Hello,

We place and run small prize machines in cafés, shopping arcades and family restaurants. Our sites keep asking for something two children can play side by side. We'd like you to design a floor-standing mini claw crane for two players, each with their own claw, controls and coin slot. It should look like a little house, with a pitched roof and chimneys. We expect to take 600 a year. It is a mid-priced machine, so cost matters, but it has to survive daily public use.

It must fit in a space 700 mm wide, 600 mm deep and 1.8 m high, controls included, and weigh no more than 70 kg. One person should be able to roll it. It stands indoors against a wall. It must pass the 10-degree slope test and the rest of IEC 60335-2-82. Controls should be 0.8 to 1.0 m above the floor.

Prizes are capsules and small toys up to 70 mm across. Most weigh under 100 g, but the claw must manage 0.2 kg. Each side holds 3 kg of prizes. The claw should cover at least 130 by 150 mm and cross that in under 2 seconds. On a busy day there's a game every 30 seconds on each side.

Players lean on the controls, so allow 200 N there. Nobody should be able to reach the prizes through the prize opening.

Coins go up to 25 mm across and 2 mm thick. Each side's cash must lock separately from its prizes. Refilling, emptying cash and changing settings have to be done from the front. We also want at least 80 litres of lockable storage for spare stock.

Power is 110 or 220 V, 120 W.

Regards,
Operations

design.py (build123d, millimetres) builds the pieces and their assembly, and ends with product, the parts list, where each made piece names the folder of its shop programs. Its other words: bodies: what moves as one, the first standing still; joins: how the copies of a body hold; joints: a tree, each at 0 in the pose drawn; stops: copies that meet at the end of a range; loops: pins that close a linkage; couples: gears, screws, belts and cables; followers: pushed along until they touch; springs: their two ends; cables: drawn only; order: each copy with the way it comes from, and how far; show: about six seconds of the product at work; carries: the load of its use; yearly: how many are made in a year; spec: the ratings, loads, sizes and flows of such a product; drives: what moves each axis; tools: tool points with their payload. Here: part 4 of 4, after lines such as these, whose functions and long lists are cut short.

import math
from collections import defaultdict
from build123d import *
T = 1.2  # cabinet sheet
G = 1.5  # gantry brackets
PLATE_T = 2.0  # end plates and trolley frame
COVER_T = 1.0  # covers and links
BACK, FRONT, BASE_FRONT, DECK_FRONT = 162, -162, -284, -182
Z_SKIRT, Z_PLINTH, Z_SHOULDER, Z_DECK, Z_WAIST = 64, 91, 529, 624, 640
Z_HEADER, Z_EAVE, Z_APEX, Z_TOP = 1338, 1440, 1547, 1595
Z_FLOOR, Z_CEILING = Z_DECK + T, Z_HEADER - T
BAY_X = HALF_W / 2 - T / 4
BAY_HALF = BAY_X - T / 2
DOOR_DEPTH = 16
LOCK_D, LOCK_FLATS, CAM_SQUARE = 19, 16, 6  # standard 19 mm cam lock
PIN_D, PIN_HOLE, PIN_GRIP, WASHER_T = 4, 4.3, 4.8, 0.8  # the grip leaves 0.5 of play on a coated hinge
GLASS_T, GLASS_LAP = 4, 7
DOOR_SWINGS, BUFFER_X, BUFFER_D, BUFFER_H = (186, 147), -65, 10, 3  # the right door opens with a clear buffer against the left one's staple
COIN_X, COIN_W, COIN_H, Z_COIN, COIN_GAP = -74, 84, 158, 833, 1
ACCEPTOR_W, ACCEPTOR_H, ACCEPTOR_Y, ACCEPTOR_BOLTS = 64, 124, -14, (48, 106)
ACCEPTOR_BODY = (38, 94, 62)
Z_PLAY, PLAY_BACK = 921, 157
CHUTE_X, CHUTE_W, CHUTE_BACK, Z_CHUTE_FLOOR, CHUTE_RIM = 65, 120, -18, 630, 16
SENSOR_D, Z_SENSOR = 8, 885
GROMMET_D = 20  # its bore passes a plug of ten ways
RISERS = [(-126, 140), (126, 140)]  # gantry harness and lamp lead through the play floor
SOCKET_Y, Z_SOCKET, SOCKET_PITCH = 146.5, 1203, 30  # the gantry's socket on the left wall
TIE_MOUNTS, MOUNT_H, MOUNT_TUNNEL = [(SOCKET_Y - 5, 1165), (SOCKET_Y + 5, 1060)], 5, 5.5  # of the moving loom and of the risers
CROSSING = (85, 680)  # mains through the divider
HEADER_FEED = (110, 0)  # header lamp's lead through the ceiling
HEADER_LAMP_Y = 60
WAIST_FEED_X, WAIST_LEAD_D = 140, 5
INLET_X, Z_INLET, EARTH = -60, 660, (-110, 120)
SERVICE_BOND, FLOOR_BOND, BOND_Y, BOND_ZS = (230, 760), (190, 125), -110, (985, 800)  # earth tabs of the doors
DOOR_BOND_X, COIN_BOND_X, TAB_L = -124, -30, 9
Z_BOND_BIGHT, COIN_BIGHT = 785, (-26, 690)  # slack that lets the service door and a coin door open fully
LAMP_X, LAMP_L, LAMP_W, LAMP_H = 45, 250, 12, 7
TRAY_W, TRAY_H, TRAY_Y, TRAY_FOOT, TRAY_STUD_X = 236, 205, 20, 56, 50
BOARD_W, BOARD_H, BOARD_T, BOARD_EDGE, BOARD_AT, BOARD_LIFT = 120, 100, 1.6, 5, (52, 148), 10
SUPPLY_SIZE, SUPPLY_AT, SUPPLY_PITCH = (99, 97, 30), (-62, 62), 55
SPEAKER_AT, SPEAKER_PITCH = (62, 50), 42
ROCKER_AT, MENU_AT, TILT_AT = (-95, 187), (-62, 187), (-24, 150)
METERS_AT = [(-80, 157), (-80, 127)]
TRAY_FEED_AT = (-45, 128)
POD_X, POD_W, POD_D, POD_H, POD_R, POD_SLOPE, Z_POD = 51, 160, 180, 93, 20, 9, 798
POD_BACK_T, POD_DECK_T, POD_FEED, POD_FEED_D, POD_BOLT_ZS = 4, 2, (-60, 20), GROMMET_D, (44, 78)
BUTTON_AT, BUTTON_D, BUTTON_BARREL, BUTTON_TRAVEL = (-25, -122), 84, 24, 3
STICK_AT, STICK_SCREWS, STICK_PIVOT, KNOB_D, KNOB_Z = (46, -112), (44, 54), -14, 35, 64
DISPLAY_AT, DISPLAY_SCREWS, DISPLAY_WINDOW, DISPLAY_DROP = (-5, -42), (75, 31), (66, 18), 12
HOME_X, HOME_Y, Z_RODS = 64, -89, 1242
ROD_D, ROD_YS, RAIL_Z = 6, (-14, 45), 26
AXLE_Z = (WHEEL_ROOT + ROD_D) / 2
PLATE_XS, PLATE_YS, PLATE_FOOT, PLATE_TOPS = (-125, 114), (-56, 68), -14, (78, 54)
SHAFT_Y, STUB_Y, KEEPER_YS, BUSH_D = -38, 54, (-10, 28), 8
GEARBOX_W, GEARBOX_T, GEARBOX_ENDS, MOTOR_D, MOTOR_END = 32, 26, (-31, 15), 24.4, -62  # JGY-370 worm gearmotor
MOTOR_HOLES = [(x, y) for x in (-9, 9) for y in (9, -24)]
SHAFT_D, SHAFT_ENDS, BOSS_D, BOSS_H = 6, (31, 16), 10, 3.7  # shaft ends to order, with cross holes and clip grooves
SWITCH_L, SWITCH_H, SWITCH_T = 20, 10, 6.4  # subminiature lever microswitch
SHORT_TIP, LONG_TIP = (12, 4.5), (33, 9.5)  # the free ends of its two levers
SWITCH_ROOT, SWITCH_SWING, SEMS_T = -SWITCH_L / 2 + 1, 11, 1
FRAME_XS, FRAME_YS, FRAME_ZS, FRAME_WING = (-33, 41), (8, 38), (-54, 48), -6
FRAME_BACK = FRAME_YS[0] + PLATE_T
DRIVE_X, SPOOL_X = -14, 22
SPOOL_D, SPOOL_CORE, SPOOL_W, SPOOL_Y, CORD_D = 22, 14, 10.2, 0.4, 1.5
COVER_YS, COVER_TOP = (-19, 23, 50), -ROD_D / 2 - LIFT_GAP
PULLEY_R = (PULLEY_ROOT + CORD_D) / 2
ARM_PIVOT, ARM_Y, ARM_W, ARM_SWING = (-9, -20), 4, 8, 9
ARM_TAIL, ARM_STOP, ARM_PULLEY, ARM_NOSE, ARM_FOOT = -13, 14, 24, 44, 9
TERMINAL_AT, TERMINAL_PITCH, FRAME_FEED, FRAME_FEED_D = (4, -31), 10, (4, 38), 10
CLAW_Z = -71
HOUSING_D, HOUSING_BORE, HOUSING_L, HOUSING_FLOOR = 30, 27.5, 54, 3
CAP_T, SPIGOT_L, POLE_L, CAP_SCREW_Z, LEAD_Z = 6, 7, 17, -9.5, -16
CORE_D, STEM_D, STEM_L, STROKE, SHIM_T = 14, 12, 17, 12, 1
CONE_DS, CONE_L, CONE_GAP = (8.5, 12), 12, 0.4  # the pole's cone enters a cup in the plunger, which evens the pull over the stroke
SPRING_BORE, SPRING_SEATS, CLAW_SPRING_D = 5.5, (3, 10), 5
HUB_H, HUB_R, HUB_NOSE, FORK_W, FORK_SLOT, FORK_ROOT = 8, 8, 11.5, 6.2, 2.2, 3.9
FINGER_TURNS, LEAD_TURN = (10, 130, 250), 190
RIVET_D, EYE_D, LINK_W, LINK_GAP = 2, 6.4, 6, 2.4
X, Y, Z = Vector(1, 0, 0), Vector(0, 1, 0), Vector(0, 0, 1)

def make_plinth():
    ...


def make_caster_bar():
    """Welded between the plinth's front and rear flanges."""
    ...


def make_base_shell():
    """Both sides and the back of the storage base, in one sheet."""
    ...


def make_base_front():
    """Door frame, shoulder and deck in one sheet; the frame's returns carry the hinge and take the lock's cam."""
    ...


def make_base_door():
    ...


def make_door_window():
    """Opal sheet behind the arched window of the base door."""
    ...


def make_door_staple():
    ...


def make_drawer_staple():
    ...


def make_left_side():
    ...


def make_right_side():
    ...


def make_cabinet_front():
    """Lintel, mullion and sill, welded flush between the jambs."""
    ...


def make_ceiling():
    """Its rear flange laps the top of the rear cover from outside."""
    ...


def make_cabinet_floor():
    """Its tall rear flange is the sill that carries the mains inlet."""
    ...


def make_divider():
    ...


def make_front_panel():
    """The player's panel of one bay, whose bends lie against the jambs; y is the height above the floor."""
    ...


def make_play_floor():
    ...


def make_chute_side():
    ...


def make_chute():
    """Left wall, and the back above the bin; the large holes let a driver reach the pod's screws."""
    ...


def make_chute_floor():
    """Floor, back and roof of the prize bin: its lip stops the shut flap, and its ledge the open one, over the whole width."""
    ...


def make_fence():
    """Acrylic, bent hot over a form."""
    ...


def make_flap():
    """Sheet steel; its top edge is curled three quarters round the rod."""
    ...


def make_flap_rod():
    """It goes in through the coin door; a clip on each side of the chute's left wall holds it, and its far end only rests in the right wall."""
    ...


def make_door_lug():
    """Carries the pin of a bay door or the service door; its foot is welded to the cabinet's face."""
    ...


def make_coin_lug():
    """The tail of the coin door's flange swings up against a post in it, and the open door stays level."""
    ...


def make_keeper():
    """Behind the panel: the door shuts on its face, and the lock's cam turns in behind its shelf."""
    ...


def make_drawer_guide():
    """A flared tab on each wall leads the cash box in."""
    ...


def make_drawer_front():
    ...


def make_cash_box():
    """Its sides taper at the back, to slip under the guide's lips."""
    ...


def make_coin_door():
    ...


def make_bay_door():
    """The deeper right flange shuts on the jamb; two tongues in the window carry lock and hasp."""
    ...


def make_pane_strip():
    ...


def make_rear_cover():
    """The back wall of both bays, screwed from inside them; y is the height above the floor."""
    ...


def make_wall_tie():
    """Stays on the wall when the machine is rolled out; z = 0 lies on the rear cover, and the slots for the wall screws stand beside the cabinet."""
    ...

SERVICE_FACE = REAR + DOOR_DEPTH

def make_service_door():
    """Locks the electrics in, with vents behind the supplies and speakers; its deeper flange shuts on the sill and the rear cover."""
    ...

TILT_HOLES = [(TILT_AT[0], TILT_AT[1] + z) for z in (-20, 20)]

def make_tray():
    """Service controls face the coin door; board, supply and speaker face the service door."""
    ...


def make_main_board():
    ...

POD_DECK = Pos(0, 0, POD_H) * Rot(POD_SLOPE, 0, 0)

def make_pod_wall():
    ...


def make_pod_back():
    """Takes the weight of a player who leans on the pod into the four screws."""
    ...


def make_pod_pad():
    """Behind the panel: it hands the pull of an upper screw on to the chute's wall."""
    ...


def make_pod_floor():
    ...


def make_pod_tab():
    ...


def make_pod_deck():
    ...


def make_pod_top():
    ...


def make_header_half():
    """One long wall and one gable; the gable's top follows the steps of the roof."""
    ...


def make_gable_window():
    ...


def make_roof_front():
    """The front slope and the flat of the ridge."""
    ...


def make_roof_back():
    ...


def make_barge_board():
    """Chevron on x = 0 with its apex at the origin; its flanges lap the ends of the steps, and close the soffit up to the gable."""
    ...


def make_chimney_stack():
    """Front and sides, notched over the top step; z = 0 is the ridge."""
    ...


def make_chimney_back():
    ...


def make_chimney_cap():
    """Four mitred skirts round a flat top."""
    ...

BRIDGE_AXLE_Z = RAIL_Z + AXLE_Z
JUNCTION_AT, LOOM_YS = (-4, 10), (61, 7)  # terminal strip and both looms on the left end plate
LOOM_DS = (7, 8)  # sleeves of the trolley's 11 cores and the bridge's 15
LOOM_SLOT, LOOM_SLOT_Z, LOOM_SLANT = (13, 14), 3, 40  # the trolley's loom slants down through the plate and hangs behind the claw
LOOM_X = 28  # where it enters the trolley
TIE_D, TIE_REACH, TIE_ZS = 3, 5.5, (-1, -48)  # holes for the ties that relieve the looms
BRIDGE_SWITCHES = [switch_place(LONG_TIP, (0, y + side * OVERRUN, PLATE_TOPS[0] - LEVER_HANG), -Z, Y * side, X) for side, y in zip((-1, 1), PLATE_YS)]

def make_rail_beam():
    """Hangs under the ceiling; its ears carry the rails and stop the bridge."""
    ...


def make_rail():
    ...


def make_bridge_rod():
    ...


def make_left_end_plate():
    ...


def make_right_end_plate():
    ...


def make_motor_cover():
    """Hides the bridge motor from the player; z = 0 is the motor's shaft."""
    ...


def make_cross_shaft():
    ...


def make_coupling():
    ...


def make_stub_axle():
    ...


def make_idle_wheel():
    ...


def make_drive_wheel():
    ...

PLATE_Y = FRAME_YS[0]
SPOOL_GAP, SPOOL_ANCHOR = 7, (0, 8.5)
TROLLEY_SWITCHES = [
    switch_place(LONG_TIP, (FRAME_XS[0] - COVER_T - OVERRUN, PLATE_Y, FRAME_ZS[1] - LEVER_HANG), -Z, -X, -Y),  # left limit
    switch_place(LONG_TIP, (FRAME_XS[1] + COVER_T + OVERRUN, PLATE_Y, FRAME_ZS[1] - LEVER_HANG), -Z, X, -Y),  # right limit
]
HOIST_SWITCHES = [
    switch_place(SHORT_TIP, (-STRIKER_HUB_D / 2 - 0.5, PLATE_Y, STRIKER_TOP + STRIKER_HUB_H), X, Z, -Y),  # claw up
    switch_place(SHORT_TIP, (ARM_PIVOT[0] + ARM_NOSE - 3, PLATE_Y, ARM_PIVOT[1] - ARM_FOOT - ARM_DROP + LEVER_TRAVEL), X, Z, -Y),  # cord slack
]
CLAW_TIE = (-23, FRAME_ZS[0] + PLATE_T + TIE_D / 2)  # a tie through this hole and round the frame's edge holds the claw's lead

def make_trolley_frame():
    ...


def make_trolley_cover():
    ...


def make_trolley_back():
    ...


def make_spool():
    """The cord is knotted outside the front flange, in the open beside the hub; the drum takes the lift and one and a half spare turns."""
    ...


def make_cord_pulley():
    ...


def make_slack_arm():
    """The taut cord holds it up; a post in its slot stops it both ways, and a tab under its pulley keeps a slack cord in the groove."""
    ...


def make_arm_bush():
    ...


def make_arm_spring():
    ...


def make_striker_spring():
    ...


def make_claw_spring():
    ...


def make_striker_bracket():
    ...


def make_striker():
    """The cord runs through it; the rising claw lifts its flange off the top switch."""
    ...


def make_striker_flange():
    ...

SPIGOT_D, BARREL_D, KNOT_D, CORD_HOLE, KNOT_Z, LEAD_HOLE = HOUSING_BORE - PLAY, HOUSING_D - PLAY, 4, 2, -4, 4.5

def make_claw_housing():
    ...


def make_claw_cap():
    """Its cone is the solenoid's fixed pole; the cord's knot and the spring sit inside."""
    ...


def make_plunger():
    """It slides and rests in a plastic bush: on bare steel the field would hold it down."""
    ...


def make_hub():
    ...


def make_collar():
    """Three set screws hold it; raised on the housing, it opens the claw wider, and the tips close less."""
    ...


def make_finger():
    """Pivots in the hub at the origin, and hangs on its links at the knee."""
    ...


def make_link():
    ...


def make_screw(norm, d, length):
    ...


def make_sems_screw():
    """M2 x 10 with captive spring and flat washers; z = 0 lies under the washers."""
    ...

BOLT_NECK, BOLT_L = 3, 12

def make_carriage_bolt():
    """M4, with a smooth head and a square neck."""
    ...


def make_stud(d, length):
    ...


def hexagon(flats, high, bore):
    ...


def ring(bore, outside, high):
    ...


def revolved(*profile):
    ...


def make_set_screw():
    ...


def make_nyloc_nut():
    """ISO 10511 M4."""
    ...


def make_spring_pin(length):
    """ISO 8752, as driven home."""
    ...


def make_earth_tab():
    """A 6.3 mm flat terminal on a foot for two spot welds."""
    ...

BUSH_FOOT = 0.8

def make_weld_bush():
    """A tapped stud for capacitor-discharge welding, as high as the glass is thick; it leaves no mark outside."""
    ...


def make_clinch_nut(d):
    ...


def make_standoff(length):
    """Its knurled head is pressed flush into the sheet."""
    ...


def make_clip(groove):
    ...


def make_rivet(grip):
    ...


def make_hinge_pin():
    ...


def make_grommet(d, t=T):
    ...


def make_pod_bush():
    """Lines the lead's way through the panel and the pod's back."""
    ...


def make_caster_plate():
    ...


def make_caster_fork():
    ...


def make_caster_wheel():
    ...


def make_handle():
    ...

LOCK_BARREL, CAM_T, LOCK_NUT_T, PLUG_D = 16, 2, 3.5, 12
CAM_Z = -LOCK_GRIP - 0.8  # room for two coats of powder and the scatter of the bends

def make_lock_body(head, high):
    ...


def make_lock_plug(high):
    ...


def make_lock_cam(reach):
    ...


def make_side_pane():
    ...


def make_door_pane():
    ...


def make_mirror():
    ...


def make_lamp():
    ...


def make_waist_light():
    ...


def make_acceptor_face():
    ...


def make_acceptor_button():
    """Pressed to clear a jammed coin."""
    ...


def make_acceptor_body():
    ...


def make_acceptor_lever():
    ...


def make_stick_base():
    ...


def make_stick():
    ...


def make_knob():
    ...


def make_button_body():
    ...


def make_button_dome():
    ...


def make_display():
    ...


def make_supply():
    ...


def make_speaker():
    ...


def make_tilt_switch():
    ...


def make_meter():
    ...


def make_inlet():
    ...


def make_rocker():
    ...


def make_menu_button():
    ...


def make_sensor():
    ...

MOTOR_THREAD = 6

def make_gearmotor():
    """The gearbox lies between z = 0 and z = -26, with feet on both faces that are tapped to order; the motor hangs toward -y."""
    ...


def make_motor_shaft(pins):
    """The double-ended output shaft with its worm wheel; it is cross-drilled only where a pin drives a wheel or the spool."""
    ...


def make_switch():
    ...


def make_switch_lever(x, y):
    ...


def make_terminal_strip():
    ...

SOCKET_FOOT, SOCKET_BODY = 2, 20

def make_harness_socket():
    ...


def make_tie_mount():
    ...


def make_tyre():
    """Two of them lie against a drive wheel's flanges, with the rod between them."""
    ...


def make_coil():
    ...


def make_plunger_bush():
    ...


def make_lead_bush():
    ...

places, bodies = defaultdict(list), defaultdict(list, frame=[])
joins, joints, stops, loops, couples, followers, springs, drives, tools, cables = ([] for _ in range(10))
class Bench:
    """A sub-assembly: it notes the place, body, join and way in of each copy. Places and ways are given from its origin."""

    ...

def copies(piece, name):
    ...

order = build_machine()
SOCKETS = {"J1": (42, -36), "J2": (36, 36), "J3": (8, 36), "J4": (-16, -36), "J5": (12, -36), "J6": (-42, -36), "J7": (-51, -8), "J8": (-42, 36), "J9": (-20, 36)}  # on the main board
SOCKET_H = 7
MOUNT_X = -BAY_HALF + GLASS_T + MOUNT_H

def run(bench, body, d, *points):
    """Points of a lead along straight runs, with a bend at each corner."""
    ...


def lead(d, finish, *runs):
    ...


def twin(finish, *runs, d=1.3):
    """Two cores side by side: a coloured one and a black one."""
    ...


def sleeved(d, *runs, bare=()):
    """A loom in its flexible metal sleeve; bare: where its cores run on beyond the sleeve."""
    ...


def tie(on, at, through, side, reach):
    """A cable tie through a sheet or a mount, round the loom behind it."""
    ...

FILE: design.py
def wire_gantry(side, x):
    bay, bridge, trolley = Bench("", Pos(x, 0, 0)), Bench("", Pos(x, HOME_Y, Z_RODS)), Bench("", Pos(x + HOME_X, HOME_Y, Z_RODS))
    on_bridge = lambda d, *p: run(bridge, f"{side} bridge", d, *p)
    on_trolley = lambda d, *p: run(trolley, f"{side} trolley", d, *p)
    on_claw = lambda d, *p: run(trolley, f"{side} claw", d, *p)
    red, yellow = "red rubber", "yellow rubber"
    out, inner = PLATE_XS[0] - PLATE_T - 4, PLATE_XS[0] + SWITCH_T / 2
    jy, jz = JUNCTION_AT
    thin, thick = LOOM_DS
    on_wall = lambda d, *p: run(bay, "frame", d, *p)
    wall, (wy, wz) = MOUNT_X + thick / 2, TIE_MOUNTS[0]
    # At the rear end of the travel the two legs of the bridge's loom still hang six diameters apart
    sleeved(thick, on_wall(thick, (wall, wy, Z_SOCKET - SOCKET_BODY / 2), (wall, wy, wz - 20)), on_bridge(thick, (out, LOOM_YS[1], -90), (out, LOOM_YS[1], jz - 4.5)))
    tx, tz = TERMINAL_AT
    strip_y, strip_z, loom_y = FRAME_BACK + 5, tz - 21, COVER_YS[2] - COVER_T - thin / 2
    slot, slant = Vector(PLATE_XS[0] - PLATE_T / 2, LOOM_YS[0], LOOM_SLOT_Z), (-Z).rotate(Axis.Y, -LOOM_SLANT)
    mouth = Vector(LOOM_X, loom_y, TIE_ZS[1] + 4)
    sleeved(thin, on_bridge(thin, (out - 2.5, jy + 21, jz + 1), slot - slant * 15, slot + slant * 9), on_trolley(thin, (LOOM_X - 30, loom_y, -115), (LOOM_X, loom_y, -97), mouth),
            bare=on_trolley(thin, mouth, mouth + Z * 12, (tx, loom_y - 5, tz + 6), (tx, strip_y + 5, tz + 6)))
    tie(on_bridge, Vector(PLATE_XS[0], LOOM_YS[1], TIE_ZS[0]), -X, Y * TIE_REACH, PLATE_T + thick)
    front, rear, reach = slot.Y + thin / 2 - LOOM_SLOT[0] + 1, PLATE_YS[1] + 1, thin / math.cos(math.radians(LOOM_SLANT))
    tie(on_bridge, Vector(slot.X + reach / 2, (front + rear) / 2, slot.Z), -X, Y * ((rear - front) / 2), reach)
    tie(on_trolley, Vector(LOOM_X, COVER_YS[2], TIE_ZS[1]), -Y, X * TIE_REACH, COVER_T + thin)
    for (y, z), reach in zip(TIE_MOUNTS, (thick, 10.2)):
        tie(on_wall, Vector(MOUNT_X - 1.9, y, z + MOUNT_TUNNEL), X, Y * 5.6, 1.9 + reach)
    can, drop = BRIDGE_AXLE_Z + MOTOR_END, ROD_YS[0] - 8
    twin(red, on_bridge(2, (out, jy - 9, jz - 2), (out, drop, jz - 2), (out, drop, can - 14), (out, SHAFT_Y, can - 14), (PLATE_XS[0] + 13, SHAFT_Y, can - 14), (PLATE_XS[0] + 13, SHAFT_Y, can)))
    for (place, _), y in zip(BRIDGE_SWITCHES, (jy + 2, jy + 14)):
        pin = (place * Pos(0, -SWITCH_H - 3)).position
        twin(yellow, on_bridge(1.6, (out + 2.5, y, jz + 4.5), (out + 2.5, y, PLATE_TOPS[0] + 5), (inner, y, PLATE_TOPS[0] + 5), (inner, y, pin.Z), (inner, pin.Y, pin.Z)))
    for mx in (DRIVE_X, SPOOL_X):
        y, near = FRAME_BACK + GEARBOX_T / 2, tx + math.copysign(3, mx - tx)
        twin(red, on_trolley(1.6, (near, strip_y + 3, strip_z), (near, strip_y + 3, strip_z - 5), (mx, y, strip_z - 5), (mx, y, AXLE_Z + MOTOR_END)))
    fx, fz = FRAME_FEED
    for k, (place, _) in enumerate(TROLLEY_SWITCHES + HOIST_SWITCHES):
        pin = (place * Pos(0, -SWITCH_H - 3)).position
        near = tx + math.copysign(0.8, pin.X - tx)
        if k < 2:
            twin(yellow, on_trolley(1.6, (near, strip_y + 1, tz + 9), (near, strip_y + 1, fz), (near, 2, fz), (pin.X + 6 * (tx - near), 2, pin.Z), pin))
        else:
            twin(yellow, on_trolley(1.6, (near, strip_y - 3, strip_z), (near, strip_y - 3, strip_z - 8), (pin.X, pin.Y, strip_z - 8), pin))
    polar = lambda r, turn, z: X.rotate(Axis.Z, turn) * r + Z * (CLAW_Z + z)
    top, end = polar(36, 152, -2), polar(27, LEAD_TURN + 10, -34)
    grip = Vector(CLAW_TIE[0], FRAME_BACK + 1.4, FRAME_ZS[0] + PLATE_T / 2)
    twin(red, on_trolley(2, (tx - 3, strip_y, strip_z), (tx - 3, strip_y, strip_z - 11), grip + X * 7, grip - X * 6, (top.X, top.Y, strip_z - 11), top))
    tie(on_trolley, Vector(grip.X, PLATE_Y, grip.Z), Y, Z * (PLATE_T / 2 + 0.8), PLATE_T + 2.6)
    lead(9, "black rubber", on_trolley(9, top, top - Z * 20), on_claw(9, polar(36, 152, -50), polar(36, 152, -76), polar(27, LEAD_TURN + 10, -76), end))
    twin(red, on_claw(2, end, polar(27, LEAD_TURN, LEAD_Z), polar(HOUSING_BORE / 2 - 0.7, LEAD_TURN, LEAD_Z)))
    px, pz = ARM_PIVOT[0] + ARM_PULLEY, ARM_PIVOT[1]
    knot = Vector(SPOOL_X + SPOOL_ANCHOR[1], SPOOL_Y - SPOOL_W / 2, AXLE_Z + SPOOL_ANCHOR[0])
    lead(KNOT_D, "red nylon", run(trolley, f"{side} spool", KNOT_D, knot, knot - Y * KNOT_D))  # the cord's knot
    drum = SPOOL_X + (SPOOL_CORE + CORD_D) / 2
    wrap = lambda body, cx, cz, *turns: [[body, trolley.point(cx + PULLEY_R * math.cos(a), 0, cz + PULLEY_R * math.sin(a)), [way * -math.sin(a), 0, way * math.cos(a)]] for way in [math.copysign(1, turns[1] - turns[0])] for a in map(math.radians, turns)]
    plumb = lambda body, z: [[body, trolley.point(0, 0, z), [0, 0, -1]]]
    lead(CORD_D, "red nylon", [[f"{side} trolley", trolley.point(drum, 0, AXLE_Z), [0, 0, -1]]], wrap(f"{side} slack arm", px, pz, -17, -90, -178), wrap(f"{side} trolley", PULLEY_R, 0, 2, 90, 180),
         plumb(f"{side} trolley", FRAME_ZS[0]), plumb(f"{side} claw", CLAW_Z), plumb(f"{side} claw", CLAW_Z + KNOT_Z - 2))


def wire_bay(side, x):
    bay = Bench("", Pos(x, 0, 0))
    fixed = lambda d, *p: run(bay, "frame", d, *p)
    grey, white, yellow, back = "grey rubber", "white rubber", "yellow rubber", TRAY_Y + T
    plug_y = TRAY_Y + BOARD_LIFT + BOARD_T + SOCKET_H

    def plug(name, y):
        """From a socket of the board straight back to this y."""
        px, pz = BOARD_AT[0] - SOCKETS[name][0], Z_FLOOR + BOARD_AT[1] + SOCKETS[name][1]
        return [(px, plug_y, pz), (px, y, pz)]

    on_tray = lambda p, y: (p[0], y, Z_FLOOR + p[1])
    terminal = lambda dz, y=22: on_tray((SUPPLY_AT[0] - SUPPLY_SIZE[0] / 2 + 7, SUPPLY_AT[1] + dz), back + y)
    rocker = lambda dx, y: on_tray((ROCKER_AT[0] + dx, ROCKER_AT[1]), y)
    lead(2.2, "red rubber", fixed(2.2, terminal(20), terminal(20, 60), rocker(-3.5, back + 60), rocker(-3.5, TRAY_Y + 17)))
    lead(2.2, "red rubber", fixed(2.2, rocker(3.5, TRAY_Y + 17), rocker(3.5, 76), *[(px - 2, py, pz) for px, py, pz in plug("J1", 76)[::-1]]))
    lead(2.2, "black rubber", fixed(2.2, terminal(10), terminal(10, 48), *[(px + 2, py, pz) for px, py, pz in plug("J1", back + 48)[::-1]]))

    (rx, ry), (lx, ly) = RISERS
    for name, dx, y in (("J2", -2.6, 100), ("J3", 2.6, 112)):
        lead(5, grey, fixed(5, *plug(name, y), (rx + dx, ry, Z_PLAY - 70), (rx + dx, ry, Z_PLAY + 60), (MOUNT_X + 5.1 + dx, TIE_MOUNTS[1][0], Z_PLAY + 110), (MOUNT_X + 5.1 + dx, TIE_MOUNTS[1][0], Z_SOCKET - SOCKET_BODY / 2)))
    corner, under = BAY_HALF - 7, Z_CEILING - 9
    riser = [*plug("J8", 100), (lx, ly, Z_PLAY - 60), (lx, ly, Z_PLAY + 40), (corner, ly + 6, Z_PLAY + 90), (corner, ly + 6, under)]
    twin(white, fixed(2, *riser, (LAMP_X, ly + 6, under), (LAMP_X, LAMP_L / 2 + 8, Z_CEILING - 4), (LAMP_X, LAMP_L / 2, Z_CEILING - 4)))
    twin(white, fixed(2, (LAMP_X - LAMP_W / 2, 100, Z_CEILING - 2), (LAMP_W / 2 - LAMP_X, 100, Z_CEILING - 2)))

    feed = lambda dx, dz, y: on_tray((TRAY_FEED_AT[0] + dx, TRAY_FEED_AT[1] + dz), y)
    through = lambda name, dx, dz, y: [*plug(name, y), feed(dx, dz, y), feed(dx, dz, -2)]
    pod, deck = Vector(POD_X, FRONT, Z_POD), lambda *p: Vector(POD_X, FRONT, Z_POD) + (POD_DECK * Pos(*p)).position
    hole = pod + Vector(POD_FEED[0], 0, POD_FEED[1])
    stick = deck(STICK_AT[0], STICK_AT[1] + 22, -26)
    lead(4.5, grey, fixed(4.5, *through("J4", -2.8, 2, 72), (hole.X, -30, hole.Z), hole - Y * 40, deck(STICK_AT[0], STICK_AT[1] + 50, -26), stick))
    twin(yellow, fixed(2, deck(STICK_AT[0] - 22, STICK_AT[1] - 10, -30), deck(BUTTON_AT[0] + 25, BUTTON_AT[1], -38), deck(BUTTON_AT[0] + 5.5, BUTTON_AT[1], -38)))
    lead(3, grey, fixed(3, deck(STICK_AT[0] - 22, STICK_AT[1] + 12, -30), deck(DISPLAY_AT[0], STICK_AT[1] + 12, -30), deck(*DISPLAY_AT, -30), deck(*DISPLAY_AT, -DISPLAY_DROP - 7)))
    acceptor = (COIN_X + 8, FRONT + ACCEPTOR_BODY[2], Z_COIN + ACCEPTOR_Y + 20)
    bx, (by, bz) = TRAY_FEED_AT[0] - 2, COIN_BIGHT
    lead(3, grey, fixed(3, *through("J5", -2, -3, 60), (bx, -2, bz), (bx, by, bz), (bx, by, acceptor[2] - 30)), run(bay, f"{side} coin door", 3, (acceptor[0], acceptor[1] + 25, acceptor[2]), acceptor))
    for way, dz, y in ((-1, 3.2, 84), (1, 0, 90)):
        sx = CHUTE_X + way * (CHUTE_W / 2 - T + 9)
        twin(yellow, fixed(1.6, *through("J6", 3.6 - 0.6 * (way < 0), dz, y), (-16, -8, Z_SENSOR - 45), (sx + way * 7, -8, Z_SENSOR - 30), (sx + way * 7, HOME_Y, Z_SENSOR), (sx, HOME_Y, Z_SENSOR)))
    twin(yellow, fixed(1.6, *plug("J7", 56), on_tray(SPEAKER_AT, 56), on_tray(SPEAKER_AT, back + 22)))
    for at, y, far in ((MENU_AT, TRAY_Y + 16, 64), *[(m, TRAY_Y + 40, 86 + 5 * k) for k, m in enumerate(METERS_AT)]):
        twin(yellow, fixed(1.6, *plug("J9", far), on_tray(at, far), on_tray(at, y)))
    top = Z_FLOOR + TRAY_H + 6
    twin(yellow, fixed(1.6, *plug("J9", 52), (TILT_AT[0], 52, top), (TILT_AT[0], TRAY_Y - 9, top), on_tray((TILT_AT[0], TILT_AT[1] + 15), TRAY_Y - 9)))
    if x < 0:
        fx, fy = HEADER_FEED
        twin(white, fixed(2, (LAMP_X + LAMP_W / 2, fy, Z_CEILING - 4), (fx - 25, fy, under - 3), (fx, fy, under - 3), (fx, fy, Z_HEADER + 20), (fx, HEADER_LAMP_Y, Z_HEADER + 20), (fx, HEADER_LAMP_Y, Z_HEADER + LAMP_H)))
    else:
        z = (Z_DECK + Z_WAIST) / 2
        twin(white, fixed(2, *through("J8", 2, -3.4, 96), (WAIST_FEED_X - x, -14, z), (WAIST_FEED_X - x, FRONT + 5, z)))
    for door, dx, face, z in (("door", DOOR_BOND_X, FRONT - DOOR_DEPTH, BOND_ZS[0]), ("coin door", COIN_X + COIN_BOND_X, FRONT, BOND_ZS[1])):
        tab, wall = Vector(dx, face + T + TAB_L, z), Vector(TAB_L - BAY_HALF, BOND_Y, z)
        lead(2.6, "green-yellow rubber", fixed(2.6, wall, wall + X * 10, wall + X * 10 - Z * 30), run(bay, f"{side} {door}", 2.6, tab + Y * 14, tab))
    for k, (finish, dz) in enumerate((("brown rubber", -20), ("blue rubber", -10), ("green-yellow rubber", 0))):
        start = Vector(INLET_X - x + math.copysign(8, x), BACK - 28, Z_INLET + 7 * (k - 1))
        cross = Vector(-x, CROSSING[0], CROSSING[1] + 3.4 * (k - 1))
        way = [start - Y * 25] if x < 0 else [(start.X, CROSSING[0], cross.Z), cross + X * 12]
        lead(2.6, finish, fixed(2.6, start, *way, terminal(dz, CROSSING[0] - back + 20 * (x < 0)), terminal(dz)))


def wire_machine():
    for side, x in (("left", -BAY_X), ("right", BAY_X)):
        wire_gantry(side, x)
        wire_bay(side, x)
    ex, ey = EARTH
    foot, tab = Vector(*FLOOR_BOND, Z_FLOOR + TAB_L), Vector(SERVICE_BOND[0], SERVICE_FACE - T - TAB_L, SERVICE_BOND[1])
    bight = [(foot.X, foot.Y, Z_BOND_BIGHT), (tab.X, foot.Y, Z_BOND_BIGHT), (tab.X, foot.Y, Z_BOND_BIGHT - 11)]
    lead(2.6, "green-yellow rubber", run(Bench(""), "frame", 2.6, foot, *bight), run(Bench(""), "service door", 2.6, tab - Y * 20, tab))
    lead(2.6, "green-yellow rubber", run(Bench(""), "frame", 2.6, (INLET_X - 20, BACK - 28, Z_INLET), (INLET_X - 20, ey, Z_INLET), (ex + 20, ey, Z_FLOOR + 6), (ex + 4.5, ey, Z_FLOOR + 1.4)))


wire_machine()


if __name__ == "__main__":
    assembly = Compound(children=[
        *copies(make_plinth(), "Plinth"),  # Plinth
        *copies(make_caster_bar(), "Caster bar"),  # Caster bar
        *copies(make_base_shell(), "Base shell"),  # Base shell
        *copies(make_base_front(), "Base front"),  # Base front
        *copies(make_base_door(), "Base door"),  # Base door
        *copies(make_door_window(), "Door window"),  # Door window
        *copies(make_door_staple(), "Base staple"),  # Base staple
        *copies(make_door_staple(), "Door staple"),  # Door staple
        *copies(make_drawer_staple(), "Drawer staple"),  # Drawer staple
        *copies(make_cabinet_front(), "Cabinet front"),  # Cabinet front
        *copies(make_left_side(), "Left side"),  # Left side
        *copies(make_right_side(), "Right side"),  # Right side
        *copies(make_ceiling(), "Ceiling"),  # Ceiling
        *copies(make_cabinet_floor(), "Cabinet floor"),  # Cabinet floor
        *copies(make_divider(), "Divider"),  # Divider
        *copies(make_front_panel(), "Front panel"),  # Front panel
        *copies(make_play_floor(), "Play floor"),  # Play floor
        *copies(make_chute(), "Chute"),  # Chute
        *copies(make_chute_side(), "Chute side"),  # Chute side
        *copies(make_chute_floor(), "Chute floor"),  # Chute floor
        *copies(make_fence(), "Fence"),  # Fence
        *copies(make_flap(), "Prize flap"),  # Prize flap
        *copies(make_flap_rod(), "Flap rod"),  # Flap rod
        *copies(make_door_lug(), "Door lug"),  # Door lug
        *copies(make_coin_lug(), "Coin lug"),  # Coin lug
        *copies(make_keeper(), "Lock keeper"),  # Lock keeper
        *copies(make_drawer_guide(), "Drawer guide"),  # Drawer guide
        *copies(make_drawer_front(), "Drawer front"),  # Drawer front
        *copies(make_cash_box(), "Cash box"),  # Cash box
        *copies(make_coin_door(), "Coin door"),  # Coin door
        *copies(make_bay_door(), "Bay door"),  # Bay door
        *copies(make_pane_strip(), "Pane strip"),  # Pane strip
        *copies(make_rear_cover(), "Rear cover"),  # Rear cover
        *copies(make_wall_tie(), "Wall tie"),  # Wall tie
        *copies(make_service_door(), "Service door"),  # Service door
        *copies(make_tray(), "Tray"),  # Tray
        *copies(make_main_board(), "Main board"),  # Main board
        *copies(make_pod_wall(), "Pod wall"),  # Pod wall
        *copies(make_pod_floor(), "Pod floor"),  # Pod floor
        *copies(make_pod_tab(), "Pod tab"),  # Pod tab
        *copies(make_pod_deck(), "Pod deck"),  # Pod deck
        *copies(make_pod_back(), "Pod back"),  # Pod back
        *copies(make_pod_pad(), "Pod pad"),  # Pod pad
        *copies(make_pod_top(), "Pod top"),  # Pod top
        *copies(make_header_half(), "Header half"),  # Header half
        *copies(make_gable_window(), "Gable window"),  # Gable window
        *copies(make_roof_front(), "Roof front"),  # Roof front
        *copies(make_roof_back(), "Roof back"),  # Roof back
        *copies(make_barge_board(), "Barge board"),  # Barge board
        *copies(make_chimney_stack(), "Chimney stack"),  # Chimney stack
        *copies(make_chimney_back(), "Chimney back"),  # Chimney back
        *copies(make_chimney_cap(), "Chimney cap"),  # Chimney cap
        *copies(make_rail_beam(), "Rail beam"),  # Rail beam
        *copies(make_rail(), "Rail"),  # Rail
        *copies(make_bridge_rod(), "Bridge rod"),  # Bridge rod
        *copies(make_left_end_plate(), "Left end plate"),  # Left end plate
        *copies(make_right_end_plate(), "Right end plate"),  # Right end plate
        *copies(make_motor_cover(), "Motor cover"),  # Motor cover
        *copies(make_cross_shaft(), "Cross shaft"),  # Cross shaft
        *copies(make_coupling(), "Coupling"),  # Coupling
        *copies(make_stub_axle(), "Stub axle"),  # Stub axle
        *copies(make_idle_wheel(), "Idle wheel"),  # Idle wheel
        *copies(make_drive_wheel(), "Drive wheel"),  # Drive wheel
        *copies(make_trolley_frame(), "Trolley frame"),  # Trolley frame
        *copies(make_trolley_cover(), "Trolley cover"),  # Trolley cover
        *copies(make_trolley_back(), "Trolley back"),  # Trolley back
        *copies(make_spool(), "Spool"),  # Spool
        *copies(make_cord_pulley(), "Cord pulley"),  # Cord pulley
        *copies(make_slack_arm(), "Slack arm"),  # Slack arm
        *copies(make_arm_bush(), "Arm bush"),  # Arm bush
        *copies(make_arm_spring(), "Arm spring"),  # Arm spring
        *copies(make_striker_spring(), "Striker spring"),  # Striker spring
        *copies(make_claw_spring(), "Claw spring"),  # Claw spring
        *copies(make_striker_bracket(), "Striker bracket"),  # Striker bracket
        *copies(make_striker(), "Striker"),  # Striker
        *copies(make_striker_flange(), "Striker flange"),  # Striker flange
        *copies(make_claw_housing(), "Claw housing"),  # Claw housing
        *copies(make_claw_cap(), "Claw cap"),  # Claw cap
        *copies(make_plunger(), "Plunger"),  # Plunger
        *copies(make_hub(), "Hub"),  # Hub
        *copies(make_collar(), "Collar"),  # Collar
        *copies(make_finger(), "Finger"),  # Finger
        *copies(make_link(), "Link"),  # Link
        *copies(make_sems_screw(), "Sems screw"),  # Sems screw
        *copies(make_screw("ISO7380", 3, 5), "Screw M3x5"),  # Screw M3x5
        *copies(make_screw("ISO7380", 3, 6), "Screw M3x6"),  # Screw M3x6
        *copies(make_screw("ISO7380", 3, 8), "Screw M3x8"),  # Screw M3x8
        *copies(make_screw("ISO7380", 3, 10), "Screw M3x10"),  # Screw M3x10
        *copies(make_screw("ISO7380", 3, 14), "Screw M3x14"),  # Screw M3x14
        *copies(make_screw("ISO7045", 4, 6), "Screw M4x6"),  # Screw M4x6
        *copies(make_screw("ISO7045", 4, 8), "Screw M4x8"),  # Screw M4x8
        *copies(make_screw("ISO7045", 4, 10), "Screw M4x10"),  # Screw M4x10
        *copies(make_carriage_bolt(), "Carriage bolt"),  # Carriage bolt
        *copies(make_screw("ISO7380", 6, 10), "Screw M6x10"),  # Screw M6x10
        *copies(make_set_screw(), "Set screw"),  # Set screw
        *copies(make_nyloc_nut(), "Nyloc nut"),  # Nyloc nut
        *copies(hexagon(7, 3.2, 4), "Nut M4"),  # Nut M4
        *copies(hexagon(10, 5.2, 6), "Nut M6"),  # Nut M6
        *copies(ring(4.3, 9, WASHER_T), "Nylon washer"),  # Nylon washer
        *copies(make_clinch_nut(3), "Clinch nut M3"),  # Clinch nut M3
        *copies(make_clinch_nut(4), "Clinch nut M4"),  # Clinch nut M4
        *copies(make_standoff(5), "Standoff M3x5"),  # Standoff M3x5
        *copies(make_standoff(8), "Standoff M3x8"),  # Standoff M3x8
        *copies(make_standoff(10), "Standoff M3x10"),  # Standoff M3x10
        *copies(make_standoff(12), "Standoff M3x12"),  # Standoff M3x12
        *copies(make_standoff(14), "Standoff M3x14"),  # Standoff M3x14
        *copies(make_stud(4, 10), "Stud M4x10"),  # Stud M4x10
        *copies(make_stud(6, 10), "Stud M6x10"),  # Stud M6x10
        *copies(make_clip(3.2), "E-clip 3.2"),  # E-clip 3.2
        *copies(make_clip(4), "E-clip 4"),  # E-clip 4
        *copies(make_rivet(FORK_W), "Hub rivet"),  # Hub rivet
        *copies(make_rivet(LINK_GAP + 2 * COVER_T), "Link rivet"),  # Link rivet
        *copies(make_rocker(), "Rocker switch"),  # Rocker switch
        *copies(make_menu_button(), "Menu button"),  # Menu button
        *copies(make_harness_socket(), "Harness socket"),  # Harness socket
        *copies(make_tie_mount(), "Tie mount"),  # Tie mount
        *copies(make_weld_bush(), "Weld bush"),  # Weld bush
        *copies(make_earth_tab(), "Earth tab"),  # Earth tab
        *copies(make_spring_pin(12), "Wheel pin"),  # Wheel pin
        *copies(make_spring_pin(12), "Spool pin"),  # Spool pin
        *copies(make_plunger_bush(), "Plunger bush"),  # Plunger bush
        *copies(make_lead_bush(), "Lead bush"),  # Lead bush
        *copies(make_hinge_pin(), "Hinge pin"),  # Hinge pin
        *copies(make_grommet(GROMMET_D), "Grommet"),  # Grommet
        *copies(make_pod_bush(), "Pod bush"),  # Pod bush
        *copies(make_grommet(FRAME_FEED_D, G), "Trolley grommet"),  # Trolley grommet
        *copies(ring(4.3, 9, WASHER_T), "Earth lug"),  # Earth lug
        *copies(make_caster_plate(), "Caster plate"),  # Caster plate
        *copies(make_caster_fork(), "Caster fork"),  # Caster fork
        *copies(make_caster_wheel(), "Caster wheel"),  # Caster wheel
        *copies(make_handle(), "Handle"),  # Handle
        *copies(make_lock_body(22, 4), "Lock body"),  # Lock body
        *copies(make_lock_plug(4), "Lock plug"),  # Lock plug
        *copies(make_lock_cam(25), "Lock cam"),  # Lock cam
        *copies(make_lock_body(32, 7), "Base lock body"),  # Base lock body
        *copies(make_lock_plug(7), "Base lock plug"),  # Base lock plug
        *copies(make_lock_cam(36), "Base lock cam"),  # Base lock cam
        *copies(hexagon(22, LOCK_NUT_T, LOCK_D), "Lock nut"),  # Lock nut
        *copies(make_side_pane(), "Side pane"),  # Side pane
        *copies(make_door_pane(), "Door pane"),  # Door pane
        *copies(revolved((0, 0), (BUFFER_D, 0), (0.84 * BUFFER_D, -BUFFER_H), (0, -BUFFER_H)), "Door buffer"),  # Door buffer
        *copies(make_mirror(), "Mirror"),  # Mirror
        *copies(make_lamp(), "Lamp"),  # Lamp
        *copies(make_waist_light(), "Waist light"),  # Waist light
        *copies(make_acceptor_face(), "Acceptor face"),  # Acceptor face
        *copies(make_acceptor_body(), "Acceptor body"),  # Acceptor body
        *copies(make_acceptor_lever(), "Acceptor lever"),  # Acceptor lever
        *copies(make_acceptor_button(), "Acceptor button"),  # Acceptor button
        *copies(make_stick_base(), "Joystick base"),  # Joystick base
        *copies(make_stick(), "Joystick shaft"),  # Joystick shaft
        *copies(make_knob(), "Joystick knob"),  # Joystick knob
        *copies(revolved((18, 0), (32, 0), (28, 4), (18, 4)), "Joystick bezel"),  # Joystick bezel
        *copies(make_button_body(), "Button body"),  # Button body
        *copies(make_button_dome(), "Button dome"),  # Button dome
        *copies(hexagon(30, 7, BUTTON_BARREL), "Button nut"),  # Button nut
        *copies(make_display(), "Display"),  # Display
        *copies(make_supply(), "Power supply"),  # Power supply
        *copies(make_speaker(), "Speaker"),  # Speaker
        *copies(make_tilt_switch(), "Tilt switch"),  # Tilt switch
        *copies(make_meter(), "Meter"),  # Meter
        *copies(make_inlet(), "Mains inlet"),  # Mains inlet
        *copies(make_sensor(), "Prize sensor"),  # Prize sensor
        *copies(make_gearmotor(), "Gearmotor"),  # Gearmotor
        *copies(make_motor_shaft(ROD_YS), "Motor shaft"),  # Motor shaft
        *copies(make_motor_shaft([SPOOL_Y]), "Hoist shaft"),  # Hoist shaft
        *copies(make_switch(), "Limit switch"),  # Limit switch
        *copies(make_switch_lever(*SHORT_TIP), "Switch lever"),  # Switch lever
        *copies(make_switch(), "Travel switch"),  # Travel switch
        *copies(make_switch_lever(*LONG_TIP), "Travel lever"),  # Travel lever
        *copies(make_terminal_strip(), "Terminal strip"),  # Terminal strip
        *copies(revolved((SHAFT_D + 0.06, 1), (12, 1), (12, 0), (BUSH_D + 0.03, 0), (BUSH_D + 0.03, -3), (SHAFT_D + 0.06, -3)), "Shaft bush"),  # Shaft bush
        *copies(make_tyre(), "Tyre"),  # Tyre
        *copies(ring(4.3, 7, 4), "Pulley spacer"),  # Pulley spacer
        *copies(make_coil(), "Claw coil"),  # Claw coil
        *copies(ring(SPRING_BORE, CONE_DS[0], SHIM_T), "Pole washer"),  # Pole washer
    ])

DC01, S235, TURNING, BRASS, ACETAL, SPRING = "steel DC01", "mild steel S235", "free-cutting steel 11SMnPb30", "brass C360", "acetal (POM)", "stainless steel 304"
PINK, WHITE, OPAL, NATURAL, BLACK = "#f590a4 paint", "#e6e2ee paint", "#f4f4fa plastic", "white plastic", "black plastic"
ZINC, CHROME, BLACK_STEEL = "zinc steel", "chrome", "blackened steel"
CASTER, LOCK, BASE_LOCK = "braked swivel castor 46 mm on a plate, 40 kg", "cam lock 19 mm", "cam lock 19 mm with a 32 mm rose"
ACCEPTOR, JOYSTICK, BUTTON = "comparing coin acceptor, 12 V 1 W", "lit arcade joystick with four microswitches, spring centred", "lit dome push button switch 84 mm, 12 V"
GEARMOTOR, MICROSWITCH = "DC worm gear motor JGY-370, 24 V 6 W, 40:1, 150 rpm, double shaft", "lever microswitch 20 x 10, 3 A, operating force 0.16 N"
LONG_MICROSWITCH = "lever microswitch 20 x 10 with a 42 mm lever, 3 A, operating force 0.08 N"


def made(name, material, finish):
    return {"folder": name.lower().replace(" ", "_"), "material": material, "finish": finish}


def bought(name, finish, material, grams, **more):
    return {"bought": name, "finish": finish, "material": material, "grams": grams, **more}


def thread(d, pitch, start, end, male=False):
    return {"male": male, "d": d, "pitch": pitch, "from": list(start), "to": list(end)}


product = {
    "name": "Twin mini claw crane machine",
    "yearly": 600,
    "pieces": {
        "Plinth": made("Plinth", DC01, PINK),
        "Caster bar": made("Caster bar", S235, PINK),
        "Base shell": made("Base shell", DC01, PINK),
        "Base front": made("Base front", DC01, PINK),
        "Base door": made("Base door", DC01, PINK),
        "Door window": made("Door window", "acrylic", OPAL),
        "Base staple": made("Door staple", DC01, PINK),
        "Door staple": made("Door staple", DC01, WHITE),
        "Drawer staple": made("Drawer staple", DC01, WHITE),
        "Cabinet front": made("Cabinet front", DC01, WHITE),
        "Left side": made("Left side", DC01, WHITE),
        "Right side": made("Right side", DC01, WHITE),
        "Ceiling": made("Ceiling", DC01, WHITE),
        "Cabinet floor": made("Cabinet floor", DC01, WHITE),
        "Divider": made("Divider", DC01, WHITE),
        "Front panel": made("Front panel", DC01, WHITE),
        "Play floor": made("Play floor", DC01, WHITE),
        "Chute": made("Chute", DC01, WHITE),
        "Chute side": made("Chute side", DC01, WHITE),
        "Chute floor": made("Chute floor", DC01, WHITE),
        "Fence": made("Fence", "acrylic", "clear"),
        "Prize flap": made("Prize flap", DC01, "#dca87a paint"),
        "Flap rod": made("Flap rod", TURNING, ZINC),
        "Door lug": made("Door lug", S235, WHITE),
        "Coin lug": made("Coin lug", DC01, WHITE),
        "Lock keeper": made("Lock keeper", DC01, WHITE),
        "Drawer guide": made("Drawer guide", DC01, WHITE),
        "Drawer front": made("Drawer front", DC01, WHITE),
        "Cash box": made("Cash box", DC01, WHITE),
        "Coin door": made("Coin door", DC01, WHITE),
        "Bay door": made("Bay door", DC01, WHITE),
        "Pane strip": made("Pane strip", DC01, WHITE),
        "Rear cover": made("Rear cover", DC01, WHITE),
        "Wall tie": made("Wall tie", S235, WHITE),
        "Service door": made("Service door", DC01, WHITE),
        "Tray": made("Tray", DC01, ZINC),
        "Main board": made("Main board", "FR4", "green plastic"),
        "Pod wall": made("Pod wall", DC01, WHITE),
        "Pod floor": made("Pod floor", DC01, WHITE),
        "Pod tab": made("Pod tab", DC01, WHITE),
        "Pod deck": made("Pod deck", DC01, WHITE),
        "Pod back": made("Pod back", S235, WHITE),
        "Pod pad": made("Pod pad", S235, WHITE),
        "Pod top": made("Pod top", "acrylic", "clear"),
        "Header half": made("Header half", DC01, PINK),
        "Gable window": made("Gable window", "acrylic", OPAL),
        "Roof front": made("Roof front", DC01, PINK),
        "Roof back": made("Roof back", DC01, PINK),
        "Barge board": made("Barge board", DC01, PINK),
        "Chimney stack": made("Chimney stack", DC01, WHITE),
        "Chimney back": made("Chimney back", DC01, WHITE),
        "Chimney cap": made("Chimney cap", DC01, WHITE),
        "Rail beam": made("Rail beam", DC01, WHITE),
        "Rail": made("Rail", TURNING, CHROME),
        "Bridge rod": made("Bridge rod", TURNING, CHROME),
        "Left end plate": made("Left end plate", DC01, ZINC),
        "Right end plate": made("Right end plate", DC01, ZINC),
        "Motor cover": made("Motor cover", DC01, CHROME),
        "Cross shaft": made("Cross shaft", TURNING, CHROME),
        "Coupling": made("Coupling", BRASS, "brass"),
        "Stub axle": made("Stub axle", TURNING, ZINC),
        "Idle wheel": made("Idle wheel", ACETAL, NATURAL),
        "Drive wheel": made("Drive wheel", ACETAL, NATURAL),
        "Trolley frame": made("Trolley frame", DC01, ZINC),
        "Trolley cover": made("Trolley cover", DC01, CHROME),
        "Trolley back": made("Trolley back", DC01, CHROME),
        "Spool": made("Spool", ACETAL, NATURAL),
        "Cord pulley": made("Cord pulley", ACETAL, NATURAL),
        "Slack arm": made("Slack arm", DC01, ZINC),
        "Arm bush": made("Arm bush", BRASS, "brass"),
        "Arm spring": made("Arm spring", SPRING, "stainless steel"),
        "Striker spring": made("Striker spring", SPRING, "stainless steel"),
        "Claw spring": made("Claw spring", SPRING, "stainless steel"),
        "Striker bracket": made("Striker bracket", DC01, ZINC),

        "Striker": made("Striker", BRASS, "brass"),
        "Striker flange": made("Striker flange", BRASS, "brass"),
        "Claw housing": made("Claw housing", TURNING, CHROME),
        "Claw cap": made("Claw cap", TURNING, CHROME),
        "Plunger": made("Plunger", TURNING, CHROME),
        "Hub": made("Hub", TURNING, CHROME),
        "Collar": made("Collar", TURNING, CHROME),
        "Finger": made("Finger", DC01, CHROME),
        "Link": made("Link", DC01, CHROME),
        "Sems screw": bought("pan head screw M2 x 10 with captive spring and flat washers", ZINC, "steel", 0.4, threads=[thread(2, 0.4, (0, 0, 0), (0, 0, SEMS_T - 10), True)]),
        "Screw M3x5": {"bought": "ISO7380 M3x5"},
        "Screw M3x6": {"bought": "ISO7380 M3x6"},
        "Screw M3x8": {"bought": "ISO7380 M3x8"},
        "Screw M3x10": {"bought": "ISO7380 M3x10"},
        "Screw M3x14": {"bought": "ISO7380 M3x14"},
        "Screw M4x6": {"bought": "ISO7045 M4x6"},
        "Screw M4x8": {"bought": "ISO7045 M4x8"},
        "Screw M4x10": {"bought": "ISO7045 M4x10"},
        "Carriage bolt": bought("square-neck carriage bolt M4 x 12", ZINC, "steel", 1.8, threads=[thread(4, 0.7, (0, 0, -BOLT_NECK), (0, 0, -BOLT_L), True)]),
        "Screw M6x10": {"bought": "ISO7380 M6x10"},
        "Set screw": {"bought": "ISO4026 M3x4"},
        "Nyloc nut": {"bought": "ISO10511 M4"},
        "Nut M4": {"bought": "ISO4032 M4"},
        "Nut M6": {"bought": "ISO4032 M6"},
        "Nylon washer": {"bought": "NYLON M4"},
        "Clinch nut M3": {"bought": "CLINCH M3"},
        "Clinch nut M4": {"bought": "CLINCH M4"},
        "Standoff M3x5": {"bought": "STANDOFF M3x5"},
        "Standoff M3x8": {"bought": "STANDOFF M3x8"},
        "Standoff M3x10": {"bought": "STANDOFF M3x10"},
        "Standoff M3x12": {"bought": "STANDOFF M3x12"},
        "Standoff M3x14": {"bought": "STANDOFF M3x14"},
        "Stud M4x10": {"bought": "STUD M4x10"},
        "Stud M6x10": {"bought": "STUD M6x10"},
        "E-clip 3.2": {"bought": "DIN6799 3.2"},
        "E-clip 4": {"bought": "DIN6799 4"},
        "Hub rivet": {"bought": "RIVET 2x6.2"},
        "Link rivet": {"bought": "RIVET 2x4.4"},
        "Rocker switch": bought("snap-in rocker switch 21 x 15, 6 A", "red plastic", "PA6", 4),
        "Menu button": bought("snap-in push button switch 16 mm", "green plastic", "PA6", 4),
        "Harness socket": bought("keyed 16-way socket with a screw flange", BLACK, "PA6", 6),
        "Tie mount": bought("cable tie mount for an M3 screw", NATURAL, "PA6", 0.7),
        "Weld bush": bought("tapped weld bush M3, 6 x 4", WHITE, "steel", 0.8, threads=[thread(3, 0.5, (0, 0, BUSH_FOOT), (0, 0, GLASS_T))]),
        "Earth tab": bought("weld-on flat tab 6.3 x 0.8, protective earth", "steel", "steel", 0.9),
        "Wheel pin": bought("spring pin ISO 8752 2 x 12", BLACK_STEEL, "spring steel", 0.2),
        "Spool pin": bought("spring pin ISO 8752 2 x 12", BLACK_STEEL, "spring steel", 0.2),
        "Plunger bush": bought("flanged plastic plain bush 12 x 14 x 4", "dark grey plastic", "PA6", 0.4),
        "Lead bush": bought("strain relief bush for a 4.5 mm hole", "black rubber", "rubber", 0.1),
        "Hinge pin": bought("grooved clevis pin 4 x 6.5", ZINC, "steel", 0.9),
        "Grommet": bought("grommet for a 20 mm hole", "black rubber", "rubber", 1.3),
        "Pod bush": bought("push-in grommet sleeve for a 20 mm hole", "black rubber", "rubber", 1.3),
        "Trolley grommet": bought("grommet for a 10 mm hole", "black rubber", "rubber", 0.5),
        "Earth lug": bought("ring terminal M4, protective earth", "brass", "brass", 0.3),
        "Caster plate": bought(CASTER, BLACK_STEEL, "steel", 85),
        "Caster fork": bought(CASTER, BLACK_STEEL, "steel", 75),
        "Caster wheel": bought(CASTER, "#d2b04a plastic", "PA6", 40),
        "Handle": bought("recessed snap-in handle 108 x 44", BLACK, "ABS", 22),
        "Lock body": bought(LOCK, CHROME, "zinc", 20, threads=[thread(LOCK_D, 1, (0, 0, 0), (0, 0, -LOCK_BARREL), True)]),
        "Lock plug": bought(LOCK, CHROME, "zinc", 14, threads=[thread(4, 0.7, (0, 0, CAM_Z - CAM_T + 0.2), (0, 0, CAM_Z + 7))]),
        "Lock cam": bought("straight cam 25 for a cam lock", ZINC, "steel", 7),
        "Base lock body": bought(BASE_LOCK, BLACK_STEEL, "zinc", 34, threads=[thread(LOCK_D, 1, (0, 0, 0), (0, 0, -LOCK_BARREL), True)]),
        "Base lock plug": bought(BASE_LOCK, CHROME, "zinc", 16, threads=[thread(4, 0.7, (0, 0, CAM_Z - CAM_T + 0.2), (0, 0, CAM_Z + 7))]),
        "Base lock cam": bought("straight cam 36 for a cam lock", ZINC, "steel", 10),
        "Lock nut": bought("thin nut M19 x 1", ZINC, "steel", 4, threads=[thread(LOCK_D, 1, (0, 0, 0), (0, 0, LOCK_NUT_T))]),
        "Side pane": bought("tempered glass 4 mm, 248 x 230", "clear", "glass", 570),
        "Door pane": bought("tempered glass 4 mm, 236 x 330, notched", "clear", "glass", 765),
        "Door buffer": {"bought": "FOOT 10x3", "finish": "clear"},
        "Mirror": bought("acrylic mirror 2 mm, 240 x 226", CHROME, "acrylic", 130),
        "Lamp": bought("self-adhesive LED bar 250 mm, 24 V 2.5 W", OPAL, "PC", 25),
        "Waist light": bought("LED neon strip 4 x 16, 24 V 6 W", "#e4f4ff plastic", "silicone", 90),
        "Acceptor face": bought(ACCEPTOR, "#e0b020 paint", "zinc", 150),
        "Acceptor body": bought(ACCEPTOR, BLACK, "ABS", 130),
        "Acceptor lever": bought(ACCEPTOR, BLACK, "ABS", 5),
        "Acceptor button": bought(ACCEPTOR, "aluminium", "zinc", 6),
        "Joystick base": bought(JOYSTICK, BLACK, "acetal", 70),
        "Joystick shaft": bought(JOYSTICK, CHROME, "steel", 35, threads=[thread(6, 1, (0, 0, KNOB_Z - 30), (0, 0, KNOB_Z - 20), True)]),
        "Joystick knob": bought("clear joystick knob 35 mm, M6", "#eaf4fa plastic", "acrylic", 30, threads=[thread(6, 1, (0, 0, KNOB_Z - 30), (0, 0, KNOB_Z - 18))]),
        "Joystick bezel": bought("self-adhesive joystick bezel 32 mm", CHROME, "ABS", 2),
        "Button body": bought(BUTTON, "#f4ecc0 plastic", "PC", 45, threads=[thread(BUTTON_BARREL, 2, (0, 0, 0), (0, 0, -28), True)]),
        "Button dome": bought(BUTTON, OPAL, "PC", 25),
        "Button nut": bought("ring nut M24 x 2", BLACK, "PA6", 3, threads=[thread(BUTTON_BARREL, 2, (0, 0, 0), (0, 0, 7))]),
        "Display": bought("LCD module 16 x 2 with I2C, 5 V 0.2 W", "#2850c8 plastic", "FR4", 35),
        "Power supply": bought("enclosed power supply 110/220 V to 24 V 3.2 A 77 W, fused", "aluminium", "aluminium", 250, threads=[thread(3, 0.5, (x, 0, 0), (x, 0, 5)) for x in (-SUPPLY_PITCH / 2, SUPPLY_PITCH / 2)]),
        "Speaker": bought("speaker 50 mm, 32 ohm 1 W", BLACK, "steel", 45),
        "Tilt switch": bought("pendulum tilt switch", "brass", "brass", 20, threads=[thread(3, 0.5, (0, z - TILT_AT[1], 0), (0, z - TILT_AT[1], 5)) for _, z in TILT_HOLES]),
        "Meter": bought("pulse counter 7 digits, 12 V 1 W", BLACK, "ABS", 30),
        "Mains inlet": bought("IEC C14 inlet with main switch and 5 x 20 fuse T2A, 250 V", BLACK, "PA6 V0", 28),
        "Prize sensor": bought("infrared barrier head 8 mm, 5 V", BLACK, "ABS", 2),
        "Gearmotor": bought(GEARMOTOR, ZINC, "zinc", 145, threads=[thread(3, 0.5, (*p, z), (*p, z + way * MOTOR_THREAD)) for p in MOTOR_HOLES for z, way in ((0, -1), (-GEARBOX_T, 1))]),
        "Motor shaft": bought(GEARMOTOR, "steel", "steel", 20),
        "Hoist shaft": bought(GEARMOTOR, "steel", "steel", 20),
        "Limit switch": bought(MICROSWITCH, BLACK, "PBT", 1.6),
        "Switch lever": bought(MICROSWITCH, "stainless steel", "stainless steel 301", 0.2),
        "Travel switch": bought(LONG_MICROSWITCH, BLACK, "PBT", 1.6),
        "Travel lever": bought(LONG_MICROSWITCH, "stainless steel", "stainless steel 301", 0.4),
        "Terminal strip": bought("plug-in terminal strip, 16 poles in two rows, 3 A", "#e8e0c0 plastic", "PA6", 5),
        "Shaft bush": bought("flanged plain bush 6 x 8 x 4", "bronze", "sintered bronze", 1.2),
        "Tyre": bought("round drive ring 12 x 2.5, NBR 70", "#208a60 rubber", "rubber NBR", 0.3),
        "Pulley spacer": bought("nylon spacer 4.3 x 7 x 4", NATURAL, "PA6", 0.1),
        "Claw coil": bought("solenoid coil on its bobbin, 24 V 18 W at 15% duty, with a 110 C thermal cut-out", "copper", "copper", 70),
        "Pole washer": bought("nylon washer 5.5 x 8.5 x 1", NATURAL, "PA6", 0.1),
    },
    "bodies": dict(bodies),
    "joins": joins,
    "joints": joints,
    "stops": stops,
    "loops": loops,
    "couples": couples,
    "followers": followers,
    "springs": springs,
    "drives": drives,
    "tools": tools,
    "cables": cables,
    "order": order,
    "show": [
        {"move": {"left bridge": 150, "left trolley": -130, "right bridge": 165, "right trolley": -70}, "seconds": 1.4, "steady": True},
        {"move": {"left spool": 870, "right spool": 870}, "seconds": 1.2, "steady": True},
        {"move": {"left grip": STROKE, "right grip": STROKE}, "seconds": 0.4},
        {"move": {"left spool": 0, "right spool": 0}, "seconds": 1.2, "steady": True},
        {"move": {"left bridge": 0, "left trolley": 0, "right bridge": 0, "right trolley": 0}, "seconds": 1.4, "steady": True},
        {"move": {"left grip": 0, "right grip": 0}, "seconds": 0.4},
    ],
    "carries": [{"on": [f"Play floor-{k}"], "newtons": 30} for k in (1, 2)] + [{"on": ["Pod top-1"], "newtons": 200}],
    "spec": {"size": [650, None, 1600], "grams": 60000, "volts": 220, "watts": 120},
}
